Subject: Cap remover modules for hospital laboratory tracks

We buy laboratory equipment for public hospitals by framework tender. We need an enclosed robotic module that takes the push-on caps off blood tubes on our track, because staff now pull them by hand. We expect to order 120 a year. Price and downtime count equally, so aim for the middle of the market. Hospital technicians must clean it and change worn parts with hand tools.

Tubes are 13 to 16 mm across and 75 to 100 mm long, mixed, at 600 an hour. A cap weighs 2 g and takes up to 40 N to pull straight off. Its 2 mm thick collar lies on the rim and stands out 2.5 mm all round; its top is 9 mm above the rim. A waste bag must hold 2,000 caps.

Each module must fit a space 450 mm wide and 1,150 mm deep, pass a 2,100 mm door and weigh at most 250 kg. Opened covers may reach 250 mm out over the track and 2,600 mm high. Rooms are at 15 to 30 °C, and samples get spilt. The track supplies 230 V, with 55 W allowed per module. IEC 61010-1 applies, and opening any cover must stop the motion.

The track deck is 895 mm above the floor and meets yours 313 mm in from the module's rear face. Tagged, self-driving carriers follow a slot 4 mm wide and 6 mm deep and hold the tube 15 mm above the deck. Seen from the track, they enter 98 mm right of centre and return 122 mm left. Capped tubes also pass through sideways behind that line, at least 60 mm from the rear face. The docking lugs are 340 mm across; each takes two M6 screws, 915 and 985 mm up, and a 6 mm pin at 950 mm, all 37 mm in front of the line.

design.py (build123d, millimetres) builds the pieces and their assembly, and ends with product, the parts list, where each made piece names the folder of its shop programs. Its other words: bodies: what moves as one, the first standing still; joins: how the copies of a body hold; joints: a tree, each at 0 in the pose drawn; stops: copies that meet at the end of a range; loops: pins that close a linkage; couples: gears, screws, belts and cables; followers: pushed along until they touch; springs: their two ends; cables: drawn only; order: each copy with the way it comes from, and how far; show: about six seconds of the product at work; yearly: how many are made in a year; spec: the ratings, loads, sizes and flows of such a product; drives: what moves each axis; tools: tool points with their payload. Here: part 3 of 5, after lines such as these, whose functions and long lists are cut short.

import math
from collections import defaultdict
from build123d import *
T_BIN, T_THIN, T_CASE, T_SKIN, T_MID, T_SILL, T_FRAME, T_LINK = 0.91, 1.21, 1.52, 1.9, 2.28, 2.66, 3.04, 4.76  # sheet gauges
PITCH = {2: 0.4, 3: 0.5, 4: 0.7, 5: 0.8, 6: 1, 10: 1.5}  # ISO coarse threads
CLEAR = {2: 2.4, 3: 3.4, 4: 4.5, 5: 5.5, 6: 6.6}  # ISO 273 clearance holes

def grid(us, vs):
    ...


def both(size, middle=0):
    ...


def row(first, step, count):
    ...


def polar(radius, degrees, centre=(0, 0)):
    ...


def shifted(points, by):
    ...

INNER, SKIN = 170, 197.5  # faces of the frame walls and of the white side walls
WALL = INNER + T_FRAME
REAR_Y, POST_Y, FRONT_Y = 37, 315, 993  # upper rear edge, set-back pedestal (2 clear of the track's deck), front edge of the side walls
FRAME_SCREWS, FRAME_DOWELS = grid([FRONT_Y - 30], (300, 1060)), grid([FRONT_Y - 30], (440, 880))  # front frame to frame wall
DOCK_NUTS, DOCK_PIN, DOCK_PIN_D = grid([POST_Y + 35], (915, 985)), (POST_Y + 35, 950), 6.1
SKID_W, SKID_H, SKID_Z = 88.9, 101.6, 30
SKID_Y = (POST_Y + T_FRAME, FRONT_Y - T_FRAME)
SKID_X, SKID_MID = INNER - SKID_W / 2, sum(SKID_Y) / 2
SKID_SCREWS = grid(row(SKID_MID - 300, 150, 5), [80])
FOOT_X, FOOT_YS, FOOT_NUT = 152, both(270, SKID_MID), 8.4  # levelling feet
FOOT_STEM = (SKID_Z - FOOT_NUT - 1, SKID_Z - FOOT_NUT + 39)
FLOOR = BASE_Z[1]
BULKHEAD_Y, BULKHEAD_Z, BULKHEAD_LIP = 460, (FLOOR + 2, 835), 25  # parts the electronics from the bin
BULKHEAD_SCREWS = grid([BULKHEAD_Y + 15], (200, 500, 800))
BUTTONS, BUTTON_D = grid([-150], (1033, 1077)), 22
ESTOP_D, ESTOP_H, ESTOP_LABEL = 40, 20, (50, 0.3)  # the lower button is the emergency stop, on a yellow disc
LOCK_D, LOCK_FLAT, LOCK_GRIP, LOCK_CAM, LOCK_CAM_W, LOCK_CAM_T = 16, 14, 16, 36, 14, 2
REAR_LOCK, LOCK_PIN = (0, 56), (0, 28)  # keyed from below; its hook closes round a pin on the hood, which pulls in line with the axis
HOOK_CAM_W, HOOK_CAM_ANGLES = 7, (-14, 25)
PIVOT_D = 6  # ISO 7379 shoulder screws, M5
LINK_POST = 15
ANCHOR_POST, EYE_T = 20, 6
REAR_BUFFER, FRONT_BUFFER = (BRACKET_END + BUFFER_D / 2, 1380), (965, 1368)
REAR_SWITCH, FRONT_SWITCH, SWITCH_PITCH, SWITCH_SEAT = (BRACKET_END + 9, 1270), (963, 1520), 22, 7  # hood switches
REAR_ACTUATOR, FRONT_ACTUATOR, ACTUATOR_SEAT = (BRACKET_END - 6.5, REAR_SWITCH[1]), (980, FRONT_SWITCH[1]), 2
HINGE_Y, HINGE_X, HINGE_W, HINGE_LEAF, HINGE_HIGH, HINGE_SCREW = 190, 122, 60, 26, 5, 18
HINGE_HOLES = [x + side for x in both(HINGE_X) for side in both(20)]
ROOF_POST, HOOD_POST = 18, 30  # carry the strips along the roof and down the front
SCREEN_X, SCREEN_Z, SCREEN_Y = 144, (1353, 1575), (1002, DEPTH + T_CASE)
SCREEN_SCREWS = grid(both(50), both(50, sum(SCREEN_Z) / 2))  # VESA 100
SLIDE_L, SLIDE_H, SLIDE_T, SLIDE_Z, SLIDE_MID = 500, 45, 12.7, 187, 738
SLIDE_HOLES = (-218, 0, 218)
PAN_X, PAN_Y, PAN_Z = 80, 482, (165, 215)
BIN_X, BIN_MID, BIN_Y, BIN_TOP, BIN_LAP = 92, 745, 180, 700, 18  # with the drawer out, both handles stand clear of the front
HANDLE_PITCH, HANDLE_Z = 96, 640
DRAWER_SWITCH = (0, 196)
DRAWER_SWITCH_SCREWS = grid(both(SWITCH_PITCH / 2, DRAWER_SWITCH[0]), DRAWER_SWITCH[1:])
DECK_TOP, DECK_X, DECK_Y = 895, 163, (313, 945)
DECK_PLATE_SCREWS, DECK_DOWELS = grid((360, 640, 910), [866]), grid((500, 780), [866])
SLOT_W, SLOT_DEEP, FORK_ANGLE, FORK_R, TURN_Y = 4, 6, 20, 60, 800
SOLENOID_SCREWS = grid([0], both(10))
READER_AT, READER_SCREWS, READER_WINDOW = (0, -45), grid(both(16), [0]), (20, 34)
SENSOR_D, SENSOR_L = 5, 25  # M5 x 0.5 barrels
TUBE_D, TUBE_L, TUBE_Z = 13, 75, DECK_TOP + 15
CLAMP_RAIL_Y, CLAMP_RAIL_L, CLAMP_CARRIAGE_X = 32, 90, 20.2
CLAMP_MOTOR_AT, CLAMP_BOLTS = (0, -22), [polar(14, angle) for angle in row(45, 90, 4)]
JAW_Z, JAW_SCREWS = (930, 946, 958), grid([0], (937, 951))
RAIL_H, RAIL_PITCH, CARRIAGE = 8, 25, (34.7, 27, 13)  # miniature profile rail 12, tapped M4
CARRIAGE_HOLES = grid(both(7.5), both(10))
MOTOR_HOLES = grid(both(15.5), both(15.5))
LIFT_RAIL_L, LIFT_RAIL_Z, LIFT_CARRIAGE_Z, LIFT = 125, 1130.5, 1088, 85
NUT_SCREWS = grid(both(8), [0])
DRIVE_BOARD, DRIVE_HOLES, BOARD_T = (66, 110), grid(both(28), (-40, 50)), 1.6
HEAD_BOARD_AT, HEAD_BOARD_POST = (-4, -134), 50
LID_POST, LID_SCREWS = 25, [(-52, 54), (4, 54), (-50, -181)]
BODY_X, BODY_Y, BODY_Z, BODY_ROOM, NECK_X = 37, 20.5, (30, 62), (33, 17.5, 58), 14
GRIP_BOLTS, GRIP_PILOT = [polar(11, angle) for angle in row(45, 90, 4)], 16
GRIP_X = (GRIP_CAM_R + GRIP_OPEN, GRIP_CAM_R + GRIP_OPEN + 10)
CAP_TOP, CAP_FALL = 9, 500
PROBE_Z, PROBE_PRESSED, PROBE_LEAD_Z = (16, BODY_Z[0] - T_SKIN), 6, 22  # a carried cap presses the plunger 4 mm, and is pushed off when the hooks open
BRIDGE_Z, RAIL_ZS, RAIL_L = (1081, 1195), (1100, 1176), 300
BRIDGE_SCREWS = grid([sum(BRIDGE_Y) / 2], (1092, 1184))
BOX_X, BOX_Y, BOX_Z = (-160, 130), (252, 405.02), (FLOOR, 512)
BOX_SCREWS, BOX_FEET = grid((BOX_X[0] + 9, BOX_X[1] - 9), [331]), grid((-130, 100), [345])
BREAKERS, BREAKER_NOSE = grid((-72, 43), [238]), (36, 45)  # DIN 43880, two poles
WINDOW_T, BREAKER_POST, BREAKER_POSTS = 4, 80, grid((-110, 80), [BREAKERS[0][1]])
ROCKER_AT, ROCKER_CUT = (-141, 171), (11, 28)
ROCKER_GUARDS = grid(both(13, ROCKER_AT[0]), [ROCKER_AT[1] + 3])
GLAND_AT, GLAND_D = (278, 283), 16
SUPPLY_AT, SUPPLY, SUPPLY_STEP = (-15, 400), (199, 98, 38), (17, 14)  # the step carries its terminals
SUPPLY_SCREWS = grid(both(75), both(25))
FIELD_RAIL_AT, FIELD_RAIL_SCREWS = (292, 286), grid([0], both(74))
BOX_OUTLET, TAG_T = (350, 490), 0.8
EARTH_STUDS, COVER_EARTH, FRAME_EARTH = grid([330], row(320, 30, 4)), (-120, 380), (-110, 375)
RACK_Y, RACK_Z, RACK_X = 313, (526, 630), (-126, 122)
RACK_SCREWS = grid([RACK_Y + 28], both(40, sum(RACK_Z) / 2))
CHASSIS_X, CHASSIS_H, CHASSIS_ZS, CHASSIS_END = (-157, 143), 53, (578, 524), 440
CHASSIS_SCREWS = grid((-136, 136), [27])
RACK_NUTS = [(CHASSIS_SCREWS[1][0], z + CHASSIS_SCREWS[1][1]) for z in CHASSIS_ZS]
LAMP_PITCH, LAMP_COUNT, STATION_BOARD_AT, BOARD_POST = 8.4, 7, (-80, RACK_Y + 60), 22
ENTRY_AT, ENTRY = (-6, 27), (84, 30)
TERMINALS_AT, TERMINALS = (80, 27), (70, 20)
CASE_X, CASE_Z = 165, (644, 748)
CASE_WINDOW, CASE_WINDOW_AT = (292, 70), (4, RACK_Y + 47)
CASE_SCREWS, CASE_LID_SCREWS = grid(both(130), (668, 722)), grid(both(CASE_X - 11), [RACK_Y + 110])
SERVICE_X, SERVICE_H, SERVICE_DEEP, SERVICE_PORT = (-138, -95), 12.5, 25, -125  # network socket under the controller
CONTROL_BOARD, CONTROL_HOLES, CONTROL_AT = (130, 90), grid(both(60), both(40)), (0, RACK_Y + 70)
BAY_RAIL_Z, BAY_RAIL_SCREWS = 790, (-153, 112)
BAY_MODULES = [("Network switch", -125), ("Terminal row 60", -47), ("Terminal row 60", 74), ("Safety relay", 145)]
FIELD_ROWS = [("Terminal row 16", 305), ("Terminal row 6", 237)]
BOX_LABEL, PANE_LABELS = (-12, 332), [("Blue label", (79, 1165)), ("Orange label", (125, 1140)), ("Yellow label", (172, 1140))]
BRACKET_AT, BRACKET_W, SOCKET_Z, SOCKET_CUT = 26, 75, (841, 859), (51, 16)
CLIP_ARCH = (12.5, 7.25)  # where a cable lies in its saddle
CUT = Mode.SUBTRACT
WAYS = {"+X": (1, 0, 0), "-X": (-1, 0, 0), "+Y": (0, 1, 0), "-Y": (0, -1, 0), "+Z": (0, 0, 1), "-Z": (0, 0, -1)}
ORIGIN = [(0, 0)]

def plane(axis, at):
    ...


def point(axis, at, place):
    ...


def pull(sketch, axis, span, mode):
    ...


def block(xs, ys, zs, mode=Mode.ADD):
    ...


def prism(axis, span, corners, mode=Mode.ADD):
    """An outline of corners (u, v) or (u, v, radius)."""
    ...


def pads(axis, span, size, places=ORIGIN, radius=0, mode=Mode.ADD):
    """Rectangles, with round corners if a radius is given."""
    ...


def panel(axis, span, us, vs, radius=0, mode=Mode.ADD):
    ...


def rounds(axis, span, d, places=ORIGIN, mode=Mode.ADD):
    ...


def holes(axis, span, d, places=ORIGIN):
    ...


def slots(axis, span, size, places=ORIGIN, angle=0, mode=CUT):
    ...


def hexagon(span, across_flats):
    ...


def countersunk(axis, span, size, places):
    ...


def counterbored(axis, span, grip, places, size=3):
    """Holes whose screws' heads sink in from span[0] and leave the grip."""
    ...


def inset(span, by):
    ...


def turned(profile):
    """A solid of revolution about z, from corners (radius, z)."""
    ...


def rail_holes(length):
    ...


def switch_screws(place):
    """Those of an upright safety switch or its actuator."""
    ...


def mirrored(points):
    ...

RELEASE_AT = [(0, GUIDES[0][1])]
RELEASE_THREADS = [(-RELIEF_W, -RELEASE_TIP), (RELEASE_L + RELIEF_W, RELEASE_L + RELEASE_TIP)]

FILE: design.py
def make_switch_case(height, seat):
    with BuildPart() as switch:
        pads("Z", (0, height), (12, 36), radius=1.5)
        counterbored("Z", (height, 0), seat, switch_screws((0, 0)))
    return switch.part


def make_reader():
    with BuildPart() as reader:
        pads("Z", (-10, 0), (42, 30), radius=3)
        holes("Z", (-7, 0), 3, READER_SCREWS)
    return reader.part


def strut_eye(way, pin=PIVOT_D):
    rounds("Z", (0, EYE_T), pin + 6)
    block((0, way * 16), both(4), (0, EYE_T))
    holes("Z", (0, EYE_T), pin + 0.1)


def make_strut_tube(length, stroke, pin=PIVOT_D):
    axis, end = [(0, EYE_T / 2)], stroke + 46
    with BuildPart() as tube:
        strut_eye(1, pin)
        rounds("X", (16, end), 15, axis)
        holes("X", (18, end - 8), 12, axis)
        holes("X", (end - 8, end), 6.1, axis)
    return tube.part


def make_strut_rod(length, stroke):
    axis, piston = [(0, EYE_T / 2)], stroke + 38 - length
    with BuildPart() as rod:
        strut_eye(-1)
        rounds("X", (piston, -15), 6, axis)
        rounds("X", (piston - 6, piston), 11.9, axis)
    return rod.part


def hinge_leaf(way, knuckles):
    low, wide = -HINGE_HIGH, HINGE_W / 2
    prism("X", both(wide), [(way * 5.3, low), (way * HINGE_LEAF, low), (way * HINGE_LEAF, 0, 2), (way * 5.3, 0)])
    for span in knuckles:
        rounds("X", span, 9.6)
        block(span, (0, way * 6), (-3, 0))
    countersunk("Z", (0, low), 4, grid(both(HINGE_HOLES[-1] - HINGE_X), [way * HINGE_SCREW]))


def make_fixed_leaf():
    with BuildPart() as leaf:
        hinge_leaf(-1, [(-HINGE_W / 2, -15), (15, HINGE_W / 2)])
        rounds("X", both(15), 5)  # the pin
    return leaf.part


def make_hood_leaf():
    with BuildPart() as leaf:
        hinge_leaf(1, [both(14.9)])
        holes("X", both(15), 5.1)
    return leaf.part


def make_lock_barrel():
    with BuildPart() as barrel:
        rounds("Z", (0.5 - LOCK_GRIP, 0), LOCK_D)
        pads("Z", (0.5 - LOCK_GRIP, 0), (LOCK_D, LOCK_FLAT), mode=Mode.INTERSECT)
        turned([(0, 0), (10, 0), (10, 1), (8.5, 2.5), (0, 2.5)])
        holes("Z", (-LOCK_GRIP, 2.5), 10.1)
        holes("Z", (-4, -1), 11.1)
    return barrel.part


def make_lock_plug():
    with BuildPart() as plug:
        rounds("Z", (-LOCK_GRIP, 2.5), 10)
        rounds("Z", (-3.95, -1.05), 11)
        pads("Z", (0.2 - LOCK_GRIP - LOCK_CAM_T, -LOCK_GRIP), (7, 7))
        pads("Z", (-6, 2.5), (1.6, 7), mode=CUT)  # keyway
        holes("Z", (-LOCK_GRIP - LOCK_CAM_T, 6 - LOCK_GRIP), 4)
    return plug.part


def make_lock_cam():
    span = (-LOCK_GRIP - LOCK_CAM_T, -LOCK_GRIP)
    with BuildPart() as tongue:
        panel("Z", span, (-7, LOCK_CAM), both(LOCK_CAM_W / 2), 4)
        pads("Z", span, (7.05, 7.05), mode=CUT)
    return tongue.part


def make_hook_cam():
    span, (tip, root) = (-LOCK_GRIP - LOCK_CAM_T, -LOCK_GRIP), HOOK_CAM_ANGLES
    radius = math.dist(REAR_LOCK, LOCK_PIN) + PIVOT_D / 2 + 0.3 + HOOK_CAM_W / 2
    with BuildPart() as hook:
        with BuildSketch(plane("Z", span[0])) as outline:
            Circle(LOCK_CAM_W / 2 + 1)
            SlotCenterPoint(polar(radius / 2, root), polar(radius, root), HOOK_CAM_W + 3)
            with BuildLine(mode=Mode.PRIVATE):
                sweep_ = CenterArc((0, 0), radius, tip, root - tip)
            SlotArc(sweep_, HOOK_CAM_W)
        pull(outline, "Z", span, Mode.ADD)
        pads("Z", span, (7.05, 7.05), mode=CUT)
    return hook.part


def make_push_button():
    with BuildPart() as button:
        turned([(0, -30), (9, -30), (9, -16), (BUTTON_D / 2, -16), (BUTTON_D / 2, 0), (12.5, 0), (12.5, 1), (11, 2.2), (9, 2.2), (9, 1), (8.5, 1), (8.5, 2.5), (0, 2.5)])
    return button.part


def make_emergency_stop():
    end, r = -30 - ESTOP_LABEL[1], ESTOP_D / 2
    with BuildPart() as button:
        turned([(0, end), (9, end), (9, -16), (BUTTON_D / 2, -16), (BUTTON_D / 2, 0), (14, 0), (14, 5), (r, 9), (r, ESTOP_H - 4), (r - 4, ESTOP_H), (0, ESTOP_H)])
    return button.part


def make_touchscreen():
    with BuildPart() as screen:
        panel("Y", SCREEN_Y, both(SCREEN_X), SCREEN_Z, 3)
        holes("Y", (SCREEN_Y[0], SCREEN_Y[0] + 8), 4, SCREEN_SCREWS)
    return screen.part


def slide_member(outer, room, mouth):
    """A drawer slide's channel, along x; each size is (half height, from, to) across its thickness."""
    for (half, *span), mode in ((outer, Mode.ADD), (room, CUT), (mouth, CUT)):
        block(both(SLIDE_L / 2), both(half), span, mode)


def make_slide_outer():
    with BuildPart() as member:
        slide_member((SLIDE_H / 2, 0, 10.8), (21.3, 3, 9.6), (19, 9, 11))
        holes("Z", (0, 3), 4, grid(SLIDE_HOLES, [0]))
    return member.part


def make_slide_middle():
    with BuildPart() as member:
        slide_member((21.2, 3.1, 9.5), (17, 4.3, 8.3), (14, 8, 10))
    return member.part


def make_slide_inner():
    with BuildPart() as member:
        block(both(SLIDE_L / 2), both(16.9), (4.4, 8.2))
        block(both(SLIDE_L / 2), both(13.5), (8.2, SLIDE_T))
        holes("Z", (SLIDE_T - 7, SLIDE_T), 4, grid(SLIDE_HOLES, [0]))
    return member.part


def make_handle():
    x = HANDLE_PITCH / 2
    with BuildPart() as handle:
        prism("Y", both(5), [(-x - 5, 0), (-x - 5, 30, 14), (x + 5, 30, 14), (x + 5, 0), (x - 5, 0), (x - 5, 22, 6), (5 - x, 22, 6), (5 - x, 0)])
        holes("Z", (0, 10), 4, grid(both(x), [0]))
    return handle.part


def make_bag():
    film = 0.3
    with BuildPart() as bag:
        pads("Z", (BIN_TOP - 30, BIN_TOP + film), (2 * BIN_X + 2 * film, 2 * BIN_Y + 2 * film))
        pads("Z", (BIN_TOP - 30, BIN_TOP), (2 * BIN_X, 2 * BIN_Y), mode=CUT)  # its cuff is turned over the rim
        pads("Z", (PAN_Z[1] + 7, BIN_TOP), (2 * BIN_X - 5, 2 * BIN_Y - 8))
        pads("Z", (PAN_Z[1] + 7 + film, BIN_TOP + film), (2 * BIN_X - 5 - 2 * film, 2 * BIN_Y - 8 - 2 * film), mode=CUT)
    return bag.part


def make_din_rail(length, screws, size):
    """EN 60715, 35 x 7.5."""
    half = [(13.5, 0), (13.5, 6.5), (17.5, 6.5), (17.5, 7.5), (12.5, 7.5), (12.5, 1)]
    with BuildPart() as rail:
        prism("X", both(length / 2), half + [(-y, z) for y, z in half[::-1]])
        holes("Z", (0, 1), CLEAR[size], grid(screws, [0]))
    return rail.part


def clip_on(width, height, depth):
    """A case with two catches behind a DIN rail's lips."""
    block(both(width / 2), both(height / 2), (7.5, 7.5 + depth))
    for side in (-1, 1):
        prism("X", both(width / 2), [(side * y, z) for y, z in ((17.5, 7.5), (17.5, 6.5), (16.9, 6.5), (17.9, 4.5), (19, 4.5), (19, 7.5))])


def make_breaker():
    width, nose = BREAKER_NOSE
    with BuildPart() as breaker:
        clip_on(width, 88, 44)
        block(both(width / 2), both(nose / 2), (51.5, 76.5))
        pads("Z", (76.5, 82), (width - 4, 7), [(0, 1)], 1.5)  # the coupled toggles
        pads("Z", (76, 76.5), (0.6, nose), mode=CUT)
    return breaker.part


def make_module(width, height, depth):
    with BuildPart() as module:
        clip_on(width, height, depth)
        pads("Z", (depth + 5.5, depth + 7.5), (width - 8, 8), grid([0], both(height / 4)), mode=CUT)  # sockets
    return module.part


def make_terminal_row(count, pitch=6, height=48, depth=29):
    width, top = count * pitch, depth + 8
    with BuildPart() as terminals:
        clip_on(width, height, depth)
        block(both(width / 2), both(8), (top - 4, top), CUT)
        pads("Z", (8.5, top), (1, 3), grid(row(pitch - width / 2, pitch, count - 1), both(height / 2)), mode=CUT)  # the joints between the terminals
    return terminals.part

def make_supply():
    (length, width, height), (step, ledge) = SUPPLY, SUPPLY_STEP
    with BuildPart() as supply:
        block(both(length / 2), both(width / 2), (0, height))
        block((length / 2 - step, length / 2), both(width / 2), (ledge, height), CUT)
        holes("Z", (0, 4), 3, SUPPLY_SCREWS)
    return supply.part


def make_service_socket():
    top = CASE_Z[0]
    with BuildPart() as socket_:
        block(SERVICE_X, (RACK_Y + 1, RACK_Y + SERVICE_DEEP), (top - SERVICE_H, top))
        pads("Y", (RACK_Y, RACK_Y + 15), (11.8, 8.4), [(SERVICE_PORT, top - SERVICE_H / 2)], mode=CUT)  # RJ45
    return socket_.part


def snap_in(size, flange, t, depth):
    """A body that fills a cut-out, with a flange in front of the panel and two barbs behind it."""
    pads("Z", (-depth, 0), (size[0] - 0.1, size[1] - 0.1))
    pads("Z", (0, 2), flange, radius=1)
    for side in (-1, 1):
        prism("X", both(size[0] / 4), [(side * (size[1] / 2 - 0.1), -t), (side * (size[1] / 2 + 0.5), -t), (side * (size[1] / 2 - 0.1), -t - 4)])


def make_rocker():
    with BuildPart() as switch:
        snap_in(ROCKER_CUT, (16, 32), T_CASE, 20)
        prism("X", both(4.5), [(-11, 2), (-11, 3), (0, 3.5), (11, 6.5), (11, 2)])
    return switch.part


def make_panel_terminals():
    with BuildPart() as terminals:
        snap_in(TERMINALS, (78, 30), T_CASE, 14)
        pads("Z", (2, 16), (9, 26), grid(row(-33, 11, 7), [0]), 1)
    return terminals.part


def make_track_socket():
    with BuildPart() as socket_:
        snap_in(SOCKET_CUT, (BRACKET_W, SOCKET_Z[1] - SOCKET_Z[0]), T_CASE, 30)
        pads("Z", (-8, 2), (SOCKET_CUT[0] - 6, 4), grid([0], both(4)), mode=CUT)
    return socket_.part


def make_edge_trim(size, t, rim=1):
    """Lines a round or oval hole in sheet."""
    with BuildPart() as trim:
        for span, grown, mode in (((-t - 1, -t), 3, Mode.ADD), ((-t, 0), 0, Mode.ADD), ((0, rim), 3, Mode.ADD), ((-t - 1, rim), -3, CUT)):
            if size[0] == size[1]:
                rounds("Z", span, size[0] + grown, mode=mode)
            else:
                slots("Z", span, (size[0] + grown, size[1] + grown), mode=mode)
    return trim.part


def make_bulkhead_trim():
    sheet, top = (BULKHEAD_Y, BULKHEAD_Y + T_SKIN), BULKHEAD_Z[1]
    with BuildPart() as trim:
        panel("X", both(INNER - 8), inset(sheet, -1.2), (top - 8, top + 1.2), 1)
        block(both(INNER), sheet, (top - 8, top), CUT)
    return trim.part


def make_gland():
    with BuildPart() as gland:
        turned([(0, -8), (GLAND_D / 2, -8), (GLAND_D / 2, 12), (10, 12), (10, 18), (7, 22), (0, 22)])
        hexagon((0, 5), 20)
        hexagon((7, 15), 20)
        holes("Z", (-8, 22), 9)
    return gland.part


def make_ring_terminal():
    with BuildPart() as terminal:
        slots("Z", (0, TAG_T), (18, 8), [(-5, 0)], mode=Mode.ADD)
        rounds("X", (-16, -8), 4, [(0, 2.2)])
        holes("Z", (0, TAG_T), 4.3)
    return terminal.part


def make_cable_clip():
    """A saddle along y; the cables run under its two arches."""
    with BuildPart() as clip:
        block((-21, 21), both(5), (0, 15))
        pads("Y", both(5), (13, 11.5), mirrored([CLIP_ARCH]), 3, CUT)
        counterbored("Z", (15, 0), 3, ORIGIN)
    return clip.part


def make_round_label():
    with BuildPart() as label:
        rounds("Z", (0, 0.3), 49)
    return label.part


def make_warning_label():
    with BuildPart() as label:
        prism("Z", (0, 0.3), [(-25, 0, 2), (25, 0, 2), (0, 45, 2)])
    return label.part


def make_carrier():
    with BuildPart() as carrier:
        pads("Z", (DECK_TOP, TUBE_Z - 1), (30, 44), radius=12)
        rounds("Z", (TUBE_Z - 1, JAW_Z[0] - 2), 24)
        rounds("Z", (DECK_TOP - 5, DECK_TOP), SLOT_W - 0.4, grid([0], both(14)))
        holes("Z", (TUBE_Z, JAW_Z[0]), TUBE_D)
    return carrier.part


def make_sample_tube():
    r = TUBE_D / 2
    with BuildPart() as tube:
        turned([(0, 0), (r - 3, 0), (r, 4), (r, TUBE_L), (r - 1, TUBE_L), (r - 1, 4.5), (r - 3.5, 1), (0, 1)])
    return tube.part


def make_cap():
    plug = TUBE_D / 2 - 1
    with BuildPart() as cap:
        turned([(0, -8), (plug - 1, -8), (plug, -6), (plug, 0), (9, 0), (9, 2), (7, 2), (7, CAP_TOP), (0, CAP_TOP)])
    return cap.part


# ================================================================ list of pieces
DC01, S235, A2, ALU, ALU_SHEET = "steel DC01", "mild steel S235", "stainless steel 304", "aluminium 6061-T6", "aluminium 5052-H32"
WHITE, DARK, GREY, BRIGHT, ANODISED = "#ecebe4 paint", "#2b2e33 paint", "#5f6b75 paint", "stainless steel", "aluminium"
TINTED, BLUE_EDGE, BLACK = "#30363c clear", "#0f6ba8 plastic", "black plastic"


def made(folder, material, finish, **more):
    return {"folder": folder, "material": material, "finish": finish, **more}


def bought(name, material, finish, grams, threads=(), **more):
    return {"bought": name, "material": material, "finish": finish, "grams": grams, **({"threads": list(threads)} if threads else {}), **more}


def standard(name, finish="stainless steel"):
    return {"bought": name, "finish": finish}


def thread(d, axis, span, places=ORIGIN, male=False, pitch=None):
    return [{"male": male, "d": d, "pitch": pitch or PITCH[d], "from": list(point(axis, span[0], place)), "to": list(point(axis, span[1], place))} for place in places]


def rail(length):
    grade = "stainless" if length == CLAMP_RAIL_L else "standard"  # spills reach the clamps
    return f"profile rail and carriage miniature 12, {grade}, {length} long, tapped M4, 2.84 kN"


def rail_entry(length, material="bearing steel"):
    return bought(rail(length), material, "steel", round(0.65 * length), thread(4, "Z", (0, RAIL_H), grid(rail_holes(length), [0])))


def carriage_entry(length, material="bearing steel"):
    return bought(rail(length), material, "steel", 34, thread(3, "Z", (CARRIAGE[2], CARRIAGE[2] - 3.5), CARRIAGE_HOLES))


def standoff_entry(length):
    threads = thread(3, "Z", (0, -6), male=True) + thread(3, "Z", (length, length - 6))
    return bought(f"hexagon standoff M3 x {length} with a 6 mm stud, nickel-plated", "brass", "nickel", round(0.22 * length, 1), threads)


def post_entry(length):
    return bought(f"hexagon standoff M5 x {length}, 10 across flats, tapped through, steel", "zinc steel", "zinc steel", round(0.55 * length), thread(5, "Z", (0, length)))


def weld_nut_entry(d, height, grams):
    return bought(f"square weld nut DIN 928 M{d}", S235, DARK, grams, thread(d, "Z", (0, height)))


def buffer_entry(height):
    return bought(f"rubber stop buffer 15 x {height}, stud M4 x 10", "rubber", "black rubber", 5, thread(4, "Z", (0, -10), male=True))


def bonding_entry(d, length):
    return bought(f"button head screw with serrated flange M{d} x {length}, for earth bonding", "zinc steel", "zinc steel", round(0.0062 * d * d * (length + 1.6 * d), 1),
                  thread(d, "Z", (0, -length), male=True))


def shoulder_entry(length):
    threads = thread(5, "Z", (-length, -length - 9.5), male=True)
    return bought(f"socket shoulder screw ISO 7379, shoulder 6 x {length}, thread M5 with locking patch", "alloy steel 12.9", "steel", round(3.8 + 0.22 * length, 1), threads)


def spacer_entry(length, bore=6.4):
    return bought(f"round spacer x {length}, bore {bore}, outside 12, nylon", "PA6", BLACK, round(0.09 * length, 1))


def terminals_entry(poles):
    return bought(f"row of {poles} spring terminals for 35 mm rail, 2.5 mm2, 24 A", "PA6 V0", "#9a9c9e plastic", 7 * poles)


def rail_35_entry(length):
    return bought(f"top-hat rail EN 60715 35 x 7.5, {length} long", "zinc steel", "zinc steel", round(0.33 * length))


STEPPER = "NEMA stepper motor 17, 42 x 40, D shaft 5, 0.42 N m, 1.7 A, with 1000-line encoder"
CLAMP_MOTOR = "dc motor with planetary gearbox, 36 across, sealed shaft, 24 V 1.2 A, 110 rpm, 1.5 N m"
GRIP_MOTOR = "geared stepper motor NEMA 11, 0.67 A, planetary 14:1, 0.35 N m"
SOLENOID = "rotary solenoid 28 mm with return spring, knurled shaft, 24 V 4 W, 0.02 N m"
LEAD_SCREW = "lead screw Tr8 x 8 (P2) with flanged nut, end turned to 5 with M5"
IDLER = "timing belt idler GT2, 20 teeth, on two ball bearings, bore 3"
DRAWER_SLIDE = "ball-bearing drawer slide 45 x 500, full extension, hold-in catch, tapped M4, 45 kg"
HINGE = "surface hinge 60 x 52, zinc die-cast, powder-coated, four countersunk holes M4"
LOCK = "cam lock 16 x 16, keyed alike"
ROLLER = "sealed stainless ball bearing 605, 5 x 14 x 5"
PROBE = "sprung contact probe switch, stroke 8, 1.5 N, stud M5 x 0.5, side lead, 24 V"
REAR_GAS, FRONT_GAS = "gas spring with eyes 6/15, stroke 100, length 265, 190 N", "gas spring 6/15 with eyes 6 and 8, stroke 150, length 365, 190 N"
SENSOR_THREAD = thread(SENSOR_D, "Z", (0, SENSOR_L), male=True, pitch=0.5)

PIECES = {
    # Cabinet
    "Skid": made("skid", S235, DARK),
    "Skid cap": made("skid_cap", S235, DARK),
    "Base plate": made("base_plate", S235, DARK),
    "Frame wall": made("frame_wall", S235, DARK),
    "Right wall": made("right_wall", DC01, WHITE),
    "Left wall": made("left_wall", DC01, WHITE),
    "Bulkhead": made("bulkhead", DC01, DARK),
    "Rear sill": made("rear_sill", DC01, WHITE),
    "Track flap": made("track_flap", DC01, WHITE),
    "Front frame": made("front_frame", DC01, WHITE),
    "Front post": made("front_post", DC01, WHITE),
    "Front panel": made("front_panel", DC01, WHITE),
    "Front band": made("front_band", DC01, WHITE),
    "Drawer front": made("drawer_front", DC01, WHITE),
    "Drawer pan": made("drawer_pan", DC01, DARK),
    "Drawer gusset": made("drawer_gusset", S235, DARK),
    "Slide support": made("slide_support", S235, DARK),
    "Bin wall": made("bin_wall", A2, BRIGHT),
    "Bin floor": made("bin_floor", A2, BRIGHT),
    # Hoods and roof
    "Rear pane": made("rear_pane", "acrylic", TINTED),
    "Edge strip": made("edge_strip", "acrylic", BLUE_EDGE),
    "Bottom strip": made("bottom_strip", "acrylic", BLUE_EDGE),
    "Front strip": made("front_strip", "acrylic", BLUE_EDGE),
    "Roof strip": made("roof_strip", "acrylic", BLUE_EDGE),
    "Hood frame": made("hood_frame", DC01, GREY),
    "Cross panel": made("cross_panel", ALU_SHEET, "#7b8794 paint"),
    "Hood lever": made("hood_lever", A2, BRIGHT),
    "Hood link": made("hood_link", A2, BRIGHT),
    "Cross rod": made("cross_rod", "stainless steel 303", BRIGHT),
    "Roof beam": made("roof_beam", S235, DARK),
    "Guard plate": made("guard_plate", ALU_SHEET, "#4a5058 paint"),
    "Roof pane": made("roof_pane", "acrylic", TINTED),
    "Roof cover": made("roof_cover", ALU_SHEET, WHITE),
    "Top pane": made("top_pane", "acrylic", TINTED),
    "Top cover": made("top_cover", ALU_SHEET, WHITE),
    "Front pane": made("front_pane", "acrylic", TINTED),
    "Front cover": made("front_cover", ALU_SHEET, WHITE),
    "Hood rib": made("hood_rib", ALU, DARK),
    "Strut pin": made("strut_pin", "stainless steel 303", BRIGHT),
    "Hood bar": made("hood_bar", ALU, ANODISED),
    "Screen back": made("screen_back", ALU_SHEET, DARK),
    "Hood catch": made("hood_catch", S235, DARK),
    # Electronics
    "Power case": made("power_case", A2, BRIGHT),
    "Power cover": made("power_cover", A2, BRIGHT),
    "Breaker window": made("breaker_window", "acrylic", "clear"),
    "Rack angle": made("rack_angle", A2, BRIGHT),
    "Station chassis": made("station_chassis", A2, BRIGHT),
    "Controller case": made("controller_case", A2, BRIGHT),
    "Controller cover": made("controller_cover", A2, BRIGHT),
    "Track bracket": made("track_bracket", A2, BRIGHT),
    "Drive board": made("drive_board", "FR4", "green plastic"),
    "Control board": made("control_board", "FR4", "green plastic"),
    # Deck and holding stations
    "Deck plate": made("deck_plate", S235, DARK),
    "Deck": made("deck", "acetal (POM)", "#3a3d42 plastic"),
    "Switch tongue": made("switch_tongue", "acetal (POM)", "white plastic"),
    "Waste shaft": made("waste_shaft", A2, BRIGHT),
    "Shaft flange": made("shaft_flange", A2, BRIGHT),
    "Sensor post": made("sensor_post", S235, DARK),
    "Clamp base": made("clamp_base", ALU, ANODISED),
    "Clamp pillar": made("clamp_pillar", ALU, ANODISED),
    "Clamp slider": made("clamp_slider", ALU, ANODISED),
    "Clamp cam": made("clamp_cam", "stainless steel 303", BRIGHT),
    "Clamp spring": made("clamp_spring", "spring steel", "steel"),
    "Drip guard": made("drip_guard", A2, BRIGHT),
    "Jaw arm": made("jaw_arm", ALU, ANODISED),
    "Jaw insert": made("jaw_insert", A2, BRIGHT),
    "Jaw": made("jaw", "rubber NBR", "black rubber"),
    # Robot
    "Bridge": made("bridge", ALU, ANODISED),
    "Head plate": made("head_plate", ALU, ANODISED),
    "Top plate": made("top_plate", ALU, ANODISED),
    "Bearing housing": made("bearing_housing", ALU, ANODISED),
    "Pulley spacer": made("pulley_spacer", "stainless steel 303", BRIGHT),
    "Lift slide": made("lift_slide", ALU, ANODISED),
    "Head cover": made("head_cover", A2, BRIGHT),
    "Cover side": made("cover_side", A2, BRIGHT),
    "Gripper body": made("gripper_body", ALU, ANODISED),
    "Pushed slider": made("pushed_slider", "acetal (POM)", BLACK, threads=thread(3, "X", GRIP_X, RELEASE_AT)),
    "Plain slider": made("plain_slider", "acetal (POM)", BLACK),
    "Gripper cam": made("gripper_cam", "stainless steel 303", BRIGHT),
    "Grip spring": made("grip_spring", "spring steel", "steel"),
    "Finger": made("finger", A2, BRIGHT),
    "Release pin": made("release_pin", "stainless steel 303", BRIGHT, threads=[thread(3, "Z", span, male=True)[0] for span in RELEASE_THREADS]),
    "Sensor strap": made("sensor_strap", A2, BRIGHT),
    # Bought drives and guides
    "Stepper": bought(STEPPER, "steel", "black paint", 300, thread(3, "Z", (0, -4.5), MOTOR_HOLES)),
    "Stepper shaft": bought(STEPPER, "steel", "steel", 5.4),
    "Clamp motor": bought(CLAMP_MOTOR, "steel", "zinc steel", 400, thread(3, "Z", (0, -7), CLAMP_BOLTS)),
    "Clamp motor shaft": bought(CLAMP_MOTOR, "steel", "steel", 11),
    "Gripper motor": bought(GRIP_MOTOR, "steel", "black paint", 190, thread(3, "Z", (0, -5), GRIP_BOLTS)),
    "Gripper motor shaft": bought(GRIP_MOTOR, "steel", "steel", 6),
    "Lane solenoid": bought(SOLENOID, "steel", "zinc steel", 80, thread(3, "Z", (0, -6), SOLENOID_SCREWS)),
    "Lane solenoid shaft": bought(SOLENOID, "steel", "steel", 1.3),
    "Transfer rail": rail_entry(RAIL_L),
    "Transfer carriage": carriage_entry(RAIL_L),
    "Lift rail": rail_entry(LIFT_RAIL_L),
    "Lift carriage": carriage_entry(LIFT_RAIL_L),
    "Clamp rail": rail_entry(CLAMP_RAIL_L, "stainless steel 420"),
    "Clamp carriage": carriage_entry(CLAMP_RAIL_L, "stainless steel 420"),
    "Pulley": bought("timing pulley GT2, 20 teeth, 6 mm belt, bore 5", "aluminium 6061", "aluminium", 6, thread(3, "Y", (-2.5, -8), [(0, 3.5)])),
    "Idler sleeve": bought(IDLER, "steel", "steel", 1.3),
    "Idler wheel": bought(IDLER, "aluminium 6061", "aluminium", 4),
    "Transfer belt": bought("timing belt round-tooth 2 mm, 6 wide, endless, 340 long, 170 teeth", "rubber", "black rubber", 2.5, flexible=True),
    "Lift belt": bought("timing belt round-tooth 2 mm, 6 wide, endless, 200 long, 100 teeth", "rubber", "black rubber", 1.5, flexible=True),
    "Belt clamp": bought("toothed belt clamp GT2, 6 mm", "aluminium 6061", "aluminium", 5, thread(3, "Y", (0, 6), grid(both(7), [3]))),
    "Lead screw": bought(LEAD_SCREW, A2, BRIGHT, 42, thread(5, "Z", (28, 38), male=True)),
    "Lead nut": bought(LEAD_SCREW, "brass", "brass", 13, thread(3, "Z", (0, 4), NUT_SCREWS)),
    "Bearing outer ring": standard("BEARING 625", "steel"),
    "Bearing inner ring": standard("BEARING 625", "steel"),
    "Roller outer ring": bought(ROLLER, "stainless steel 420", BRIGHT, 2.5),
    "Roller inner ring": bought(ROLLER, "stainless steel 420", BRIGHT, 1),
    "Guide shaft": bought("ground shoulder screw, shoulder 4 x 70, thread M3 x 4 with locking patch", "stainless steel 420", BRIGHT, 7.8,
                          thread(3, "Z", (-BODY_X - BODY_ROOM[0], -2 * BODY_X), male=True)),
    "Shaft seal": bought("radial shaft seal 3 x 8 x 3, rubber-cased", "rubber NBR", "black rubber", 0.2),
    "End buffer": bought("rubber stop buffer 8 x 6.5, stud M3", "rubber", "black rubber", 1, thread(3, "Z", (0, -6), male=True)),
    # Bought fittings
    "Levelling foot": bought("machine foot, fixed stem M10 x 40, base 50, 350 kg", "zinc steel", BLACK, 70, thread(10, "Z", FOOT_STEM, male=True)),
    "Slide cabinet rail": bought(DRAWER_SLIDE, "zinc steel", "zinc steel", 268, thread(4, "Z", (0, 3), grid(SLIDE_HOLES, [0]))),
    "Slide middle rail": bought(DRAWER_SLIDE, "zinc steel", "zinc steel", 254),
    "Slide drawer rail": bought(DRAWER_SLIDE, "zinc steel", "zinc steel", 203, thread(4, "Z", (SLIDE_T, SLIDE_T - 7), grid(SLIDE_HOLES, [0]))),
    "Bin handle": bought("bow handle, 96 centres, M4", "PA6-GF30", BLACK, 17, thread(4, "Z", (0, 10), grid(both(HANDLE_PITCH / 2), [0]))),
    "Waste bag": bought("waste bag 30 l", "LDPE", "yellow plastic", 40, flexible=True),
    "Hinge roof leaf": bought(HINGE, "zinc", WHITE, 55),
    "Hinge hood leaf": bought(HINGE, "zinc", WHITE, 50),
    "Rear gas spring tube": bought(REAR_GAS, S235, "black paint", 70),
    "Rear gas spring rod": bought(REAR_GAS, "steel C35", "chrome", 36),
    "Front gas spring tube": bought(FRONT_GAS, S235, "black paint", 90),
    "Front gas spring rod": bought(FRONT_GAS, "steel C35", "chrome", 47),
    "Rear buffer": buffer_entry(12),
    "Front buffer": buffer_entry(15),
    "Lock barrel": bought(LOCK, "zinc", "chrome", 12, thread(LOCK_D, "Z", (0, 0.5 - LOCK_GRIP), male=True, pitch=1)),
    "Lock plug": bought(LOCK, "zinc", "chrome", 10, thread(4, "Z", (0.2 - LOCK_GRIP - LOCK_CAM_T, 6 - LOCK_GRIP))),
    "Lock nut": bought("panel nut M16 x 1", "zinc steel", "zinc steel", 2.2, thread(LOCK_D, "Z", (0, 2.5), pitch=1)),
    "Lock cam": bought("straight cam 36 for a 7 mm square", "zinc steel", "zinc steel", 8),
    "Hook cam": bought("hook cam 38 for a 7 mm square", "zinc steel", "zinc steel", 9),
    "Blue label": bought("self-adhesive mandatory sign, 49 across", "PVC", "#1d3f7a plastic", 0.5),
    "Orange label": bought("self-adhesive general warning sign, 50 wide", "PVC", "#e8902c plastic", 0.3),
    "Yellow label": bought("self-adhesive hazard sign, 50 wide", "PVC", "#e6b41e plastic", 0.3),
    # Bought electrics
    "Power supply": bought("enclosed power supply 230 V to 24 V 10 A 240 W, fused", "aluminium", "aluminium", 700, thread(3, "Z", (0, 4), SUPPLY_SCREWS)),
    "Mains breaker": bought("miniature circuit breaker, two poles, 230 V C6", "PA6 V0", "#d5d5d0 plastic", 220),
    "Output breaker": bought("miniature circuit breaker, two poles, 24 V DC Z10", "PA6 V0", "#d5d5d0 plastic", 220),
    "Contactor": bought("contactor for 35 mm rail, two poles 20 A with a mirror contact, coil 24 V", "PA6 V0", "#d5d5d0 plastic", 200),
    "Mains switch": bought("rocker switch 11 x 28, two poles, 250 V 10 A", "PA6 V0", BLACK, 9),
    "Cable gland": bought("cable gland M16 x 1.5, cords 5 to 9", "PA6", "white plastic", 7, thread(GLAND_D, "Z", (0, -8), male=True, pitch=1.5)),
    "Gland nut": bought("gland lock nut M16 x 1.5", "PA6", "white plastic", 2, thread(GLAND_D, "Z", (0, 5), pitch=1.5)),
    "Earth tag": bought("crimp ring terminal M4, 1.5 mm2", "copper", "tin", 1.5),
    "Breaker rail": rail_35_entry(220),
    "Bay rail": rail_35_entry(324),
    "Field rail": rail_35_entry(160),
    "Terminal row 6": terminals_entry(6),
    "Terminal row 16": terminals_entry(16),
    "Terminal row 60": bought("row of 30 double-deck spring terminals for 35 mm rail, 60 poles, 1.5 mm2, 17 A", "PA6 V0", "#9a9c9e plastic", 200),
    "Service socket": bought("RJ45 socket in a self-adhesive case", "PC V0", "#b5b7b8 plastic", 12),
    "Network switch": bought("Ethernet switch for 35 mm rail, 5 ports, 24 V 3 W", "PC V0", BLACK, 180),
    "Safety relay": bought("safety relay for 35 mm rail, two channels, feedback loop and monitored reset, 24 V 2 W", "PA6 V0", "#e07a1c plastic", 160),
    "Panel terminals": bought("through-panel terminal strip, 7 blocks of 4 poles, 12 A", "PA6 V0", "#8c8e90 plastic", 35),
    "Track socket": bought("snap-in panel connector for mains and data, 250 V 10 A", "PA6 V0", "#c9c9c4 plastic", 40),
    "Entry trim": bought("edge protection strip for 1.5 mm sheet", "rubber EPDM", "#b9bbb8 rubber", 3),
    "Controller trim": bought("edge protection strip for 1.5 mm sheet, 650 long", "rubber EPDM", "black rubber", 9),
    "Bulkhead trim": bought("self-adhesive edge protection strip for 2 mm sheet", "rubber EPDM", "black rubber", 9),
    "Cover grommet": bought("grommet for a 14 hole in 1.2 sheet", "rubber EPDM", "black rubber", 0.4),
    "Case grommet": bought("grommet for a 14 hole in 1.5 sheet", "rubber EPDM", "black rubber", 0.4),
    "Frame grommet": bought("grommet for a 14 hole in 2.3 sheet", "rubber EPDM", "black rubber", 0.5),
    "Plate grommet": bought("grommet for a 14 hole in 6.4 plate", "rubber EPDM", "black rubber", 0.7),
    "Deck grommet": bought("sleeve grommet for a 10 hole in 12.6 plate", "rubber EPDM", "black rubber", 1.2),
    "Window trim": bought("oval sleeve grommet 80 x 18 for 12.6 plate", "rubber EPDM", "black rubber", 11),
    "Cable clip": bought("twin cable saddle, 10 mm conduit", "PA6", BLACK, 4),
    "Touchscreen": bought("12 inch touch panel with RS-485, VESA 100, 24 V 12 W", "glass", "#15171a plastic", 1500, thread(4, "Y", (SCREEN_Y[0], SCREEN_Y[0] + 8), SCREEN_SCREWS)),
    "Push button": bought("ring-lit push button for a 22 mm hole, momentary, one make and two break contacts, 24 V 5 A", A2, BRIGHT, 34, thread(BUTTON_D, "Z", (0, -16), male=True, pitch=1)),
    "Emergency stop": bought("emergency stop button for a 22 mm hole, latching, turn to release, head 40, two positive-opening break contacts and one make, 24 V", "PA6-GF30",
                             "#c01f1f plastic", 45, thread(BUTTON_D, "Z", (0, -16), male=True, pitch=1)),
    "Stop label": bought("self-adhesive yellow disc for an emergency stop, 50 across, bore 22", "PVC", "#e6b41e plastic", 0.5),
    "Button nut": bought("panel nut M22 x 1", "brass", "nickel", 4, thread(BUTTON_D, "Z", (0, 3), pitch=1)),
    "Safety switch": bought("coded non-contact safety switch, two channels, 8 mm range, 24 V", "PBT-GF30", BLACK, 15),
    "Coded actuator": bought("coded actuator 12 x 36 x 5", "PBT-GF30", BLACK, 5),
    "Proximity switch": bought("inductive proximity switch M5 x 0.5, 1.5 mm range on steel and aluminium, 24 V, NPN", A2, BRIGHT, 4, SENSOR_THREAD),
    "Light sensor": bought("diffuse light sensor M5 x 0.5, 50 mm range, 24 V, NPN", A2, BRIGHT, 4, SENSOR_THREAD),
    "Cap probe": bought(PROBE, A2, BRIGHT, 4, thread(SENSOR_D, "Z", (PROBE_Z[1], PROBE_Z[1] + 5), male=True, pitch=0.5)),
    "Probe plunger": bought(PROBE, A2, BRIGHT, 1),
    "Tag reader": bought("RFID read head 13.56 MHz, 24 V 1 W", "PBT-GF30", BLACK, 20, thread(3, "Z", (0, -7), READER_SCREWS)),
    # What it works on
    "Carrier": bought("track carrier for one tube", "acetal (POM)", "#2d6fb0 plastic", 30, prop=True),
    "Sample tube": bought("sample tube 13 x 75", "PET", "clear", 4, prop=True),
    "Cap": bought("push-on cap for a 13 mm tube", "LDPE", "#2d7fc8 plastic", 1.5, prop=True),
    # Fasteners
    "Clinch standoff": standard("STANDOFF M3x22"),
    "Standoff 18": standoff_entry(ROOF_POST),
    "Standoff 25": standoff_entry(LID_POST),
    "Standoff 30": standoff_entry(HOOD_POST),
    "Standoff 50": standoff_entry(HEAD_BOARD_POST),
    "Link post": post_entry(LINK_POST),
    "Anchor post": post_entry(ANCHOR_POST),
    "Rail post": post_entry(BREAKER_POST),
    "Spacer 3": spacer_entry(3),
    "Spacer 5": spacer_entry(5),
    "Spacer 22": spacer_entry(22, 5.3),
    "Shoulder screw 6x8": shoulder_entry(8),
    "Shoulder screw 6x10": shoulder_entry(10),
    "Pivot screw M5x35": bought("slotted headless screw with shank M5 x 35", A2, BRIGHT, 5, thread(5, "Z", (-22, -35), male=True)),
    "Nut M5": standard("ISO4032 M5"),
    "Knurled screw M3x16": bought("knurled thumb screw M3 x 16, with collar, head 12 x 7.5", A2, BRIGHT, 4, thread(3, "Z", (0, -16), male=True)),
    "Dowel": standard("ISO2338 4x12", "steel"),
    "Dowel 4x8": standard("ISO2338 4x8", "steel"),
    "Earth stud M4x8": standard("ISO7380 M4x8"),
    "Earth nut M4": bought("serrated flange nut M4", A2, BRIGHT, 1.3, thread(4, "Z", (0, 4.5))),
    "Bonding screw M4x5": bonding_entry(4, 5),
    "Bonding screw M4x8": bonding_entry(4, 8),
    "Bonding screw M5x10": bonding_entry(5, 10),
    "Nut M4": standard("ISO4032 M4"),
    "Release button": bought("knurled knob M3, 10 x 9, blind, stainless", "stainless steel", BRIGHT, 3.5, thread(3, "Z", (0, 7))),
    "Lock nut M3": standard("ISO10511 M3"),
    "Lock nut M5": standard("ISO7040 M5"),
    "Clinch nut M3": standard("CLINCH M3"),
    "Clinch nut M4": standard("CLINCH M4"),
    "Clinch nut M6": standard("CLINCH M6"),
    "Weld nut M4": weld_nut_entry(4, 3.5, 0.8),
    "Weld nut M5": weld_nut_entry(5, 4.2, 1.7),
    "Washer M3": standard("ISO7089 M3"),
    "Washer M4": standard("ISO7089 M4"),
    "Washer M5": standard("ISO7089 M5"),
    "Sensor nut": standard("ISO4035 M5x0.5"),
    "Nut M10": standard("ISO4032 M10", "zinc steel"),
    "Black screw M4x8": standard("ISO7380 M4x8", "blackened steel"),
    "Button screw M3x5": standard("ISO7380 M3x5"),
    "Button screw M3x6": standard("ISO7380 M3x6"),
    "Button screw M3x8": standard("ISO7380 M3x8"),
    "Button screw M3x10": standard("ISO7380 M3x10"),
    "Button screw M3x12": standard("ISO7380 M3x12"),
    "Button screw M3x30": standard("ISO7380 M3x30"),
    "Button screw M4x6": standard("ISO7380 M4x6"),
    "Button screw M4x8": standard("ISO7380 M4x8"),
    "Button screw M4x10": standard("ISO7380 M4x10"),
    "Button screw M4x12": standard("ISO7380 M4x12"),
    "Button screw M4x16": standard("ISO7380 M4x16"),
    "Button screw M5x8": standard("ISO7380 M5x8"),
    "Button screw M5x10": standard("ISO7380 M5x10"),
    "Button screw M5x12": standard("ISO7380 M5x12"),
    "Cap screw M2x10": standard("ISO4762 M2x10"),
    "Cap screw M3x8": standard("ISO4762 M3x8"),
    "Cap screw M3x10": standard("ISO4762 M3x10"),
    "Cap screw M3x12": standard("ISO4762 M3x12"),
    "Cap screw M3x16": standard("ISO4762 M3x16"),
    "Cap screw M3x20": standard("ISO4762 M3x20"),
    "Cap screw M4x10": standard("ISO4762 M4x10"),
    "Cap screw M4x12": standard("ISO4762 M4x12"),
    "Cap screw M4x14": standard("ISO4762 M4x14"),
    "Cap screw M4x16": standard("ISO4762 M4x16"),
    "Cap screw M4x20": standard("ISO4762 M4x20"),
    "Cap screw M5x8": standard("ISO4762 M5x8"),
    "Countersunk screw M3x8": standard("ISO10642 M3x8"),
    "Countersunk screw M3x10": standard("ISO10642 M3x10"),
    "Countersunk screw M3x12": standard("ISO10642 M3x12"),
    "Countersunk screw M3x16": standard("ISO10642 M3x16"),
    "Countersunk screw M4x20": standard("ISO10642 M4x20"),
    "Set screw M3x5": standard("ISO4026 M3x5"),
    "Set screw M3x6": standard("ISO4026 M3x6"),
    "Set screw M4x10": standard("ISO4026 M4x10"),
}

# ================================================================ where each copy lies, and the order of assembly
PLACES, BODIES, JOINS, STOPS = defaultdict(list), defaultdict(list, frame=[]), [], []
HERE = Location()
ONCE = [HERE]


def facing(way, at, place=(0, 0), spin=0):
    """The place of a piece whose z points that way."""
    return Plane(point(way[1], at, place), x_dir=WAYS["+Y" if way[1] == "X" else "+X"], z_dir=WAYS[way]).location * Rot(0, 0, spin)


def on(way, at, places=ORIGIN, spin=0):
    return [facing(way, at, place, spin) for place in places]


def on_both(way, at, places):
    """On the right as given, and likewise on the left."""
    return on(way, at, places) + on({"+X": "-X", "-X": "+X"}[way], -at, places)


def turned_round(y):
    return Pos(0, 2 * y, 0) * Rot(0, 0, 180)


def turned_over(z):
    return Pos(0, 0, 2 * z) * Rot(0, 180, 0)


def heading(place, way):
    return [round(c, 6) for c in (place * Pos(*WAYS[way])).position - place.position]


def join(kind, copies, others):
    JOINS.extend([copy, others[k * len(others) // len(copies)], kind] for k, copy in enumerate(copies))


class Group:
    """Pieces in the order in which they go together. Places and ways are given in the group's frame."""

    def __init__(self, name, body="frame", frame=HERE):
        self.name, self.body, self.frame, self.steps = name, body, frame, []

    def enter(self, piece, place, body):
        PLACES[piece].append(self.frame * place)
        copy = f"{piece}-{len(PLACES[piece])}"
        BODIES[body or self.body].append(copy)
        return copy

    def step(self, copies, origin, travel, then=()):
        """Where there is no straight way in, the further moves lead out."""
        way_in = {"path": [[travel * c for c in origin], *map(list, then)]} if then else {"from": list(origin), "travel": travel}
        self.steps.append({"put": copies, **way_in})

    def put(self, piece, places=ONCE, way=None, travel=30, body=None, then=()):
        """Copies that come from that way, or else each along its own z."""
        ways = defaultdict(list)
        for place in places:
            ways[tuple(heading(self.frame, way) if way else heading(self.frame * place, "+Z"))].append(self.enter(piece, place, body))
        for origin, copies in ways.items():
            self.step(copies, origin, travel, then)
        return sum(ways.values(), [])

    def screw(self, piece, places, body=None, then=()):
        return self.put(piece, places, travel=int(piece.split("x")[-1]) + 12, body=body, then=then)

    def unit(self, parts, way, travel=30, then=()):
        """The fixed and moving parts of one bought unit: (piece, place, body)."""
        copies = [self.enter(*part) for part in parts]
        self.step(copies, heading(self.frame, way), travel, then)
        return copies

    def lay(self, piece, place):
        copy = self.enter(piece, place, None)
        self.steps.append({"put": [copy], "in_place": "threaded"})
        return copy

    def take(self, group, way, travel, then=()):
        self.steps.append({"group": group.name, "steps": group.steps})
        self.step(["@" + group.name], heading(self.frame, way), travel, then)


JOINTS, LOOPS, COUPLES, FOLLOWERS, SPRINGS, DRIVES = [], [], [], [], [], []


def joint(kind, name, parent, at, way, span=None, **more):
    """A joint moves the body of its own name."""
    JOINTS.append({"name": name, "type": kind, "on": parent, "moves": name, "at": list(at), "axis": list(WAYS.get(way, way)),
                   **({"range": list(span)} if span else {}), **more})


def couple(follower, driver, between, **more):
    COUPLES.append({"follows": follower, "drive": driver, "between": between, **more})


def drive(name, motor, rated, peak, speed):
    DRIVES.append({"joint": name, "by": motor, "rated": rated, "peak": peak, "speed": speed, "brake": False})


def stop(name, at, between):
    STOPS.append({"joint": name, "at": at, "between": between})


def spot(frame, *at):
    return [round(c, 4) for c in (frame * Pos(*at)).position]


def spring(group, piece, size, fixed_x, side, place, fixed, moving, way):
    """A spring along x that pushes a jaw from its seat toward the middle."""
    inner = side * (fixed_x - size["fitted_length"])
    copy, = group.put(piece, on("+X" if side > 0 else "-X", inner, [place]), way, body=fixed)
    SPRINGS.append({"copy": copy, "from": [fixed, spot(group.frame, side * fixed_x, *place)], "to": [moving, spot(group.frame, inner, *place)]})


def board(group, piece, way, seat, holes_, place):
    group.put(piece, [Pos(*place, seat if way == "+Z" else seat - BOARD_T)], way, 20)
    group.screw("Button screw M3x6", on(way, seat + BOARD_T * WAYS[way][2], shifted(holes_, place)))


def nuts(group, sheet, piece, places, then=()):
    """A weld nut is tacked on over a tapped hole, while a screw holds it in line."""
    kind = "weld" if piece.startswith("Weld") else "press"  # a clinch nut is not tight: the sheet flows into its groove
    join(kind, group.put(piece, places, travel=6, then=then), sheet)


def with_nuts(piece, place, *sets, body="frame"):
    """A sheet that gets its nuts at the bench."""
    group = Group(f"{piece.lower()} {len(PLACES[piece]) + 1} with nuts", body)
    sheet = group.put(piece, [place])
    for nut_set in sets:
        nuts(group, sheet, *nut_set)
    return group


def board_on_floor(group, case, piece, floor, holes_, place):
    join("press", group.put("Clinch standoff", on("+Z", floor, shifted(holes_, place)), "-Z", BOARD_POST + 2), case)
    board(group, piece, "+Z", floor + BOARD_POST, holes_, place)


def sensor(group, piece, way, face, wall, places):
    """Screwed in until its face stands right, and locked by a nut on the wall."""
    group.put(piece, on(way, face, places))
    group.put("Sensor nut", on(way, wall, places), travel=SENSOR_L)


def dowels(group, host, places, piece="Dowel 4x8"):
    join("press", group.put(piece, places, travel=14), host)


SIDES = {"right": 1, "left": -1}
OUTWARD = {1: "+X", -1: "-X"}
UP_AND_OUT = [(0, 0, 2000)]


# ---------------------------------------------------------------- base
def wall_screws(cabinet, side, piece, places):
    cabinet.screw(piece, on(OUTWARD[side], side * WALL, places))


def frame_wall(cabinet, side):
    place = HERE if side > 0 else Pos(-INNER - WALL, 0, 0)
    cabinet.take(with_nuts("Frame wall", place, ("Clinch nut M6", on(OUTWARD[side], side * WALL, DOCK_NUTS))), OUTWARD[side], 30)
    wall_screws(cabinet, side, "Bonding screw M5x10", SKID_SCREWS)


def fit_base(cabinet):
    """Only the left wall stands yet; bulkhead, deck, robot and front are fixed to it."""
    skids = cabinet.put("Skid", [HERE, turned_round(SKID_MID)], "+Z")
    join("weld", skids, cabinet.put("Base plate"))
    for y, way in ((POST_Y, "-Y"), (SKID_Y[1], "+Y")):
        join("weld", cabinet.put("Skid cap", [Pos(x, y, SKID_Z + SKID_H / 2) for x in (SKID_X, -SKID_X)], way), skids)
    for k, place in enumerate(grid(both(FOOT_X), FOOT_YS), 1):
        foot = Group(f"foot {k}", frame=Pos(*place))
        foot.put("Levelling foot")
        foot.put("Nut M10", [Pos(0, 0, SKID_Z - FOOT_NUT)], travel=45)
        cabinet.take(foot, "-Z", 40)
    frame_wall(cabinet, -1)
    bulkhead = with_nuts("Bulkhead", HERE, ("Clinch nut M3", on("-Y", BULKHEAD_Y, DRAWER_SWITCH_SCREWS)),
                         ("Clinch nut M4", on_both("-X", INNER - T_SKIN, BULKHEAD_SCREWS) + on("+Y", BULKHEAD_Y + T_SKIN, grid(BAY_RAIL_SCREWS, [BAY_RAIL_Z]))))
    join("glue", bulkhead.put("Bulkhead trim"), ["Bulkhead-1"])
    cabinet.take(bulkhead, "-Y", 470)
    wall_screws(cabinet, -1, "Bonding screw M4x8", BULKHEAD_SCREWS)
    interlock(cabinet, "Safety switch", facing("+Y", BULKHEAD_Y + T_SKIN, DRAWER_SWITCH, 90), "Button screw M3x12")
    for place in (REAR_SWITCH, FRONT_SWITCH):
        interlock(cabinet, "Safety switch", facing("+X", -INNER, place), "Button screw M3x10")


def fit_right_wall(cabinet):
    """It closes on to the dowels of deck, bridge and front, so nothing has to pass between the walls."""
    frame_wall(cabinet, 1)
    for piece, places in (("Bonding screw M4x8", BULKHEAD_SCREWS), ("Bonding screw M5x10", DECK_PLATE_SCREWS), ("Button screw M5x12", BRIDGE_SCREWS),
                          ("Bonding screw M4x8", FRAME_SCREWS)):
        wall_screws(cabinet, 1, piece, places)
    for piece, place in (("Rear buffer", REAR_BUFFER), ("Front buffer", FRONT_BUFFER)):
        cabinet.put(piece, on_both("-X", INNER, [place]), travel=12)
        cabinet.put("Nut M4", on_both("+X", WALL, [place]), travel=10)


def interlock(group, piece, place, screw):
    group.put(piece, [place])
    group.screw(screw, [place * Pos(*hole, SWITCH_SEAT if piece == "Safety switch" else ACTUATOR_SEAT) for hole in switch_screws((0, 0))])


# ---------------------------------------------------------------- electronics
def din_module(group, piece, place, rail):
    join("snap", group.put(piece, [place]), rail)

def fit_controller(cabinet):
    case = Group("controller")
    sheet = case.put("Controller case")
    nuts(case, sheet, "Clinch nut M3", on("-Y", BULKHEAD_Y - T_CASE, CASE_SCREWS) + on("-Z", CASE_Z[1] - 2 * T_CASE, CASE_LID_SCREWS))
    board_on_floor(case, sheet, "Control board", CASE_Z[0], CONTROL_HOLES, CONTROL_AT)
    join("glue", case.put("Service socket", way="-Z"), sheet)
    case.put("Controller cover")
    case.put("Controller trim", on("+Z", CASE_Z[1], [CASE_WINDOW_AT]), travel=6)
    case.screw("Button screw M3x6", on("+Z", CASE_Z[1], CASE_LID_SCREWS))
    cabinet.take(case, "-Y", 160)
    cabinet.screw("Button screw M3x6", on("+Y", BULKHEAD_Y + T_SKIN, CASE_SCREWS))
    place = facing("-Y", BULKHEAD_Y, (0, BAY_RAIL_Z))
    rail = cabinet.put("Bay rail", [place])
    cabinet.screw("Button screw M4x6", [place * Pos(x, 0, 1) for x in BAY_RAIL_SCREWS])
    for piece, x in BAY_MODULES:
        din_module(cabinet, piece, place * Pos(x, 0, 0), rail)


def earth_studs(group, way, face, places):
    """The head lies on the outer face; tag and nut are inside."""
    group.screw("Earth stud M4x8", on(way, face, places))
    inward = "+-"[way[0] == "+"] + way[1]
    for piece, depth in (("Earth tag", T_CASE), ("Earth nut M4", T_CASE + TAG_T)):
        group.put(piece, on(inward, face - depth * sum(WAYS[way]), places))


def fit_power_box(cabinet):
    box, back, right = Group("power box"), BOX_Y[1] - T_CASE, BOX_X[1]
    case = box.put("Power case")
    nuts(box, case, "Clinch nut M3", on("+Y", BOX_Y[0] + 2 * T_CASE, BOX_SCREWS) + on("-X", right - T_CASE, shifted(FIELD_RAIL_SCREWS, FIELD_RAIL_AT)))
    box.put("Power supply", on("-Y", back, [SUPPLY_AT]))
    box.screw("Button screw M3x5", on("+Y", BOX_Y[1], shifted(SUPPLY_SCREWS, SUPPLY_AT)))
    box.put("Rail post", on("-Y", back, BREAKER_POSTS), travel=10)
    box.screw("Button screw M5x8", on("+Y", BOX_Y[1], BREAKER_POSTS))
    face, middle = back - BREAKER_POST, (sum(x for x, _ in BREAKER_POSTS) / 2, BREAKERS[0][1])
    rail = box.put("Breaker rail", on("-Y", face, [middle]))
    box.screw("Button screw M5x8", on("-Y", face - 1, BREAKER_POSTS))
    for piece, place in zip(("Mains breaker", "Contactor", "Output breaker"), (BREAKERS[0], middle, BREAKERS[1])):
        din_module(box, piece, facing("-Y", face, place), rail)
    box.put("Cable gland", on("-X", BOX_X[0], [GLAND_AT]), travel=12)
    box.put("Gland nut", on("+X", BOX_X[0] + T_CASE, [GLAND_AT]), travel=10)
    earth_studs(box, "-X", BOX_X[0], EARTH_STUDS)
    box.put("Case grommet", on("+X", right, [BOX_OUTLET]), travel=6)
    rail = box.put("Field rail", on("+X", right, [FIELD_RAIL_AT], 90))
    box.screw("Button screw M3x6", on("+X", right + 1, shifted(FIELD_RAIL_SCREWS, FIELD_RAIL_AT)))
    for piece, z in FIELD_ROWS:
        din_module(box, piece, facing("+X", right, (FIELD_RAIL_AT[0], z), 90), rail)
    cabinet.take(box, "-Y", 170)
    cabinet.screw("Button screw M5x12", on("+Z", FLOOR + T_CASE, BOX_FEET))
    cabinet.put("Earth tag", on("+Z", FLOOR + T_CASE, [FRAME_EARTH]))
    cabinet.screw("Bonding screw M4x8", on("+Z", FLOOR + T_CASE + TAG_T, [FRAME_EARTH]))  # into the base plate
    front = Group("power box front")
    cover = front.put("Power cover")
    nuts(front, cover, "Clinch nut M3", on("+Y", BOX_Y[0] + T_CASE, ROCKER_GUARDS))
    front.put(f"Standoff {ROOF_POST}", on("-Y", BOX_Y[0], ROCKER_GUARDS), travel=10)  # they guard the switch against a foot
    earth_studs(front, "+Z", BOX_Z[1], [COVER_EARTH])
    join("glue", front.put("Breaker window", [Pos(x, BOX_Y[0], z) for x, z in BREAKERS], "-Y"), cover)
    join("snap", front.put("Mains switch", on("-Y", BOX_Y[0], [ROCKER_AT])), cover)
    join("glue", front.put("Yellow label", on("-Y", BOX_Y[0], [BOX_LABEL])), cover)
    cabinet.take(front, "-Y", 170)
    cabinet.screw("Button screw M3x6", on("-Y", BOX_Y[0], BOX_SCREWS))


def fit_station_controllers(cabinet):
    for side, place in ((1, HERE), (-1, turned_over(sum(RACK_Z) / 2))):
        cabinet.take(with_nuts("Rack angle", place, ("Clinch nut M4", on("+Y", RACK_Y + T_CASE + T_SKIN, [(side * x, z) for x, z in RACK_NUTS]))), "-Y", 60)
    cabinet.put("Button screw M3x6", on_both("-X", INNER - T_SKIN, RACK_SCREWS), travel=60, then=[(0, -150, 0)])
    for n, z in enumerate(CHASSIS_ZS, 1):
        unit = Group(f"station controller {n}", frame=Pos(0, 0, z))
        chassis = unit.put("Station chassis")
        board_on_floor(unit, chassis, "Drive board", 0, DRIVE_HOLES, STATION_BOARD_AT)
        unit.put("Entry trim", on("-Y", RACK_Y, [ENTRY_AT]), travel=6)
        join("snap", unit.put("Panel terminals", on("-Y", RACK_Y, [TERMINALS_AT])), chassis)
        cabinet.take(unit, "-Y", 200)
        cabinet.screw("Button screw M4x6", on("-Y", RACK_Y, shifted(CHASSIS_SCREWS, (0, z))))
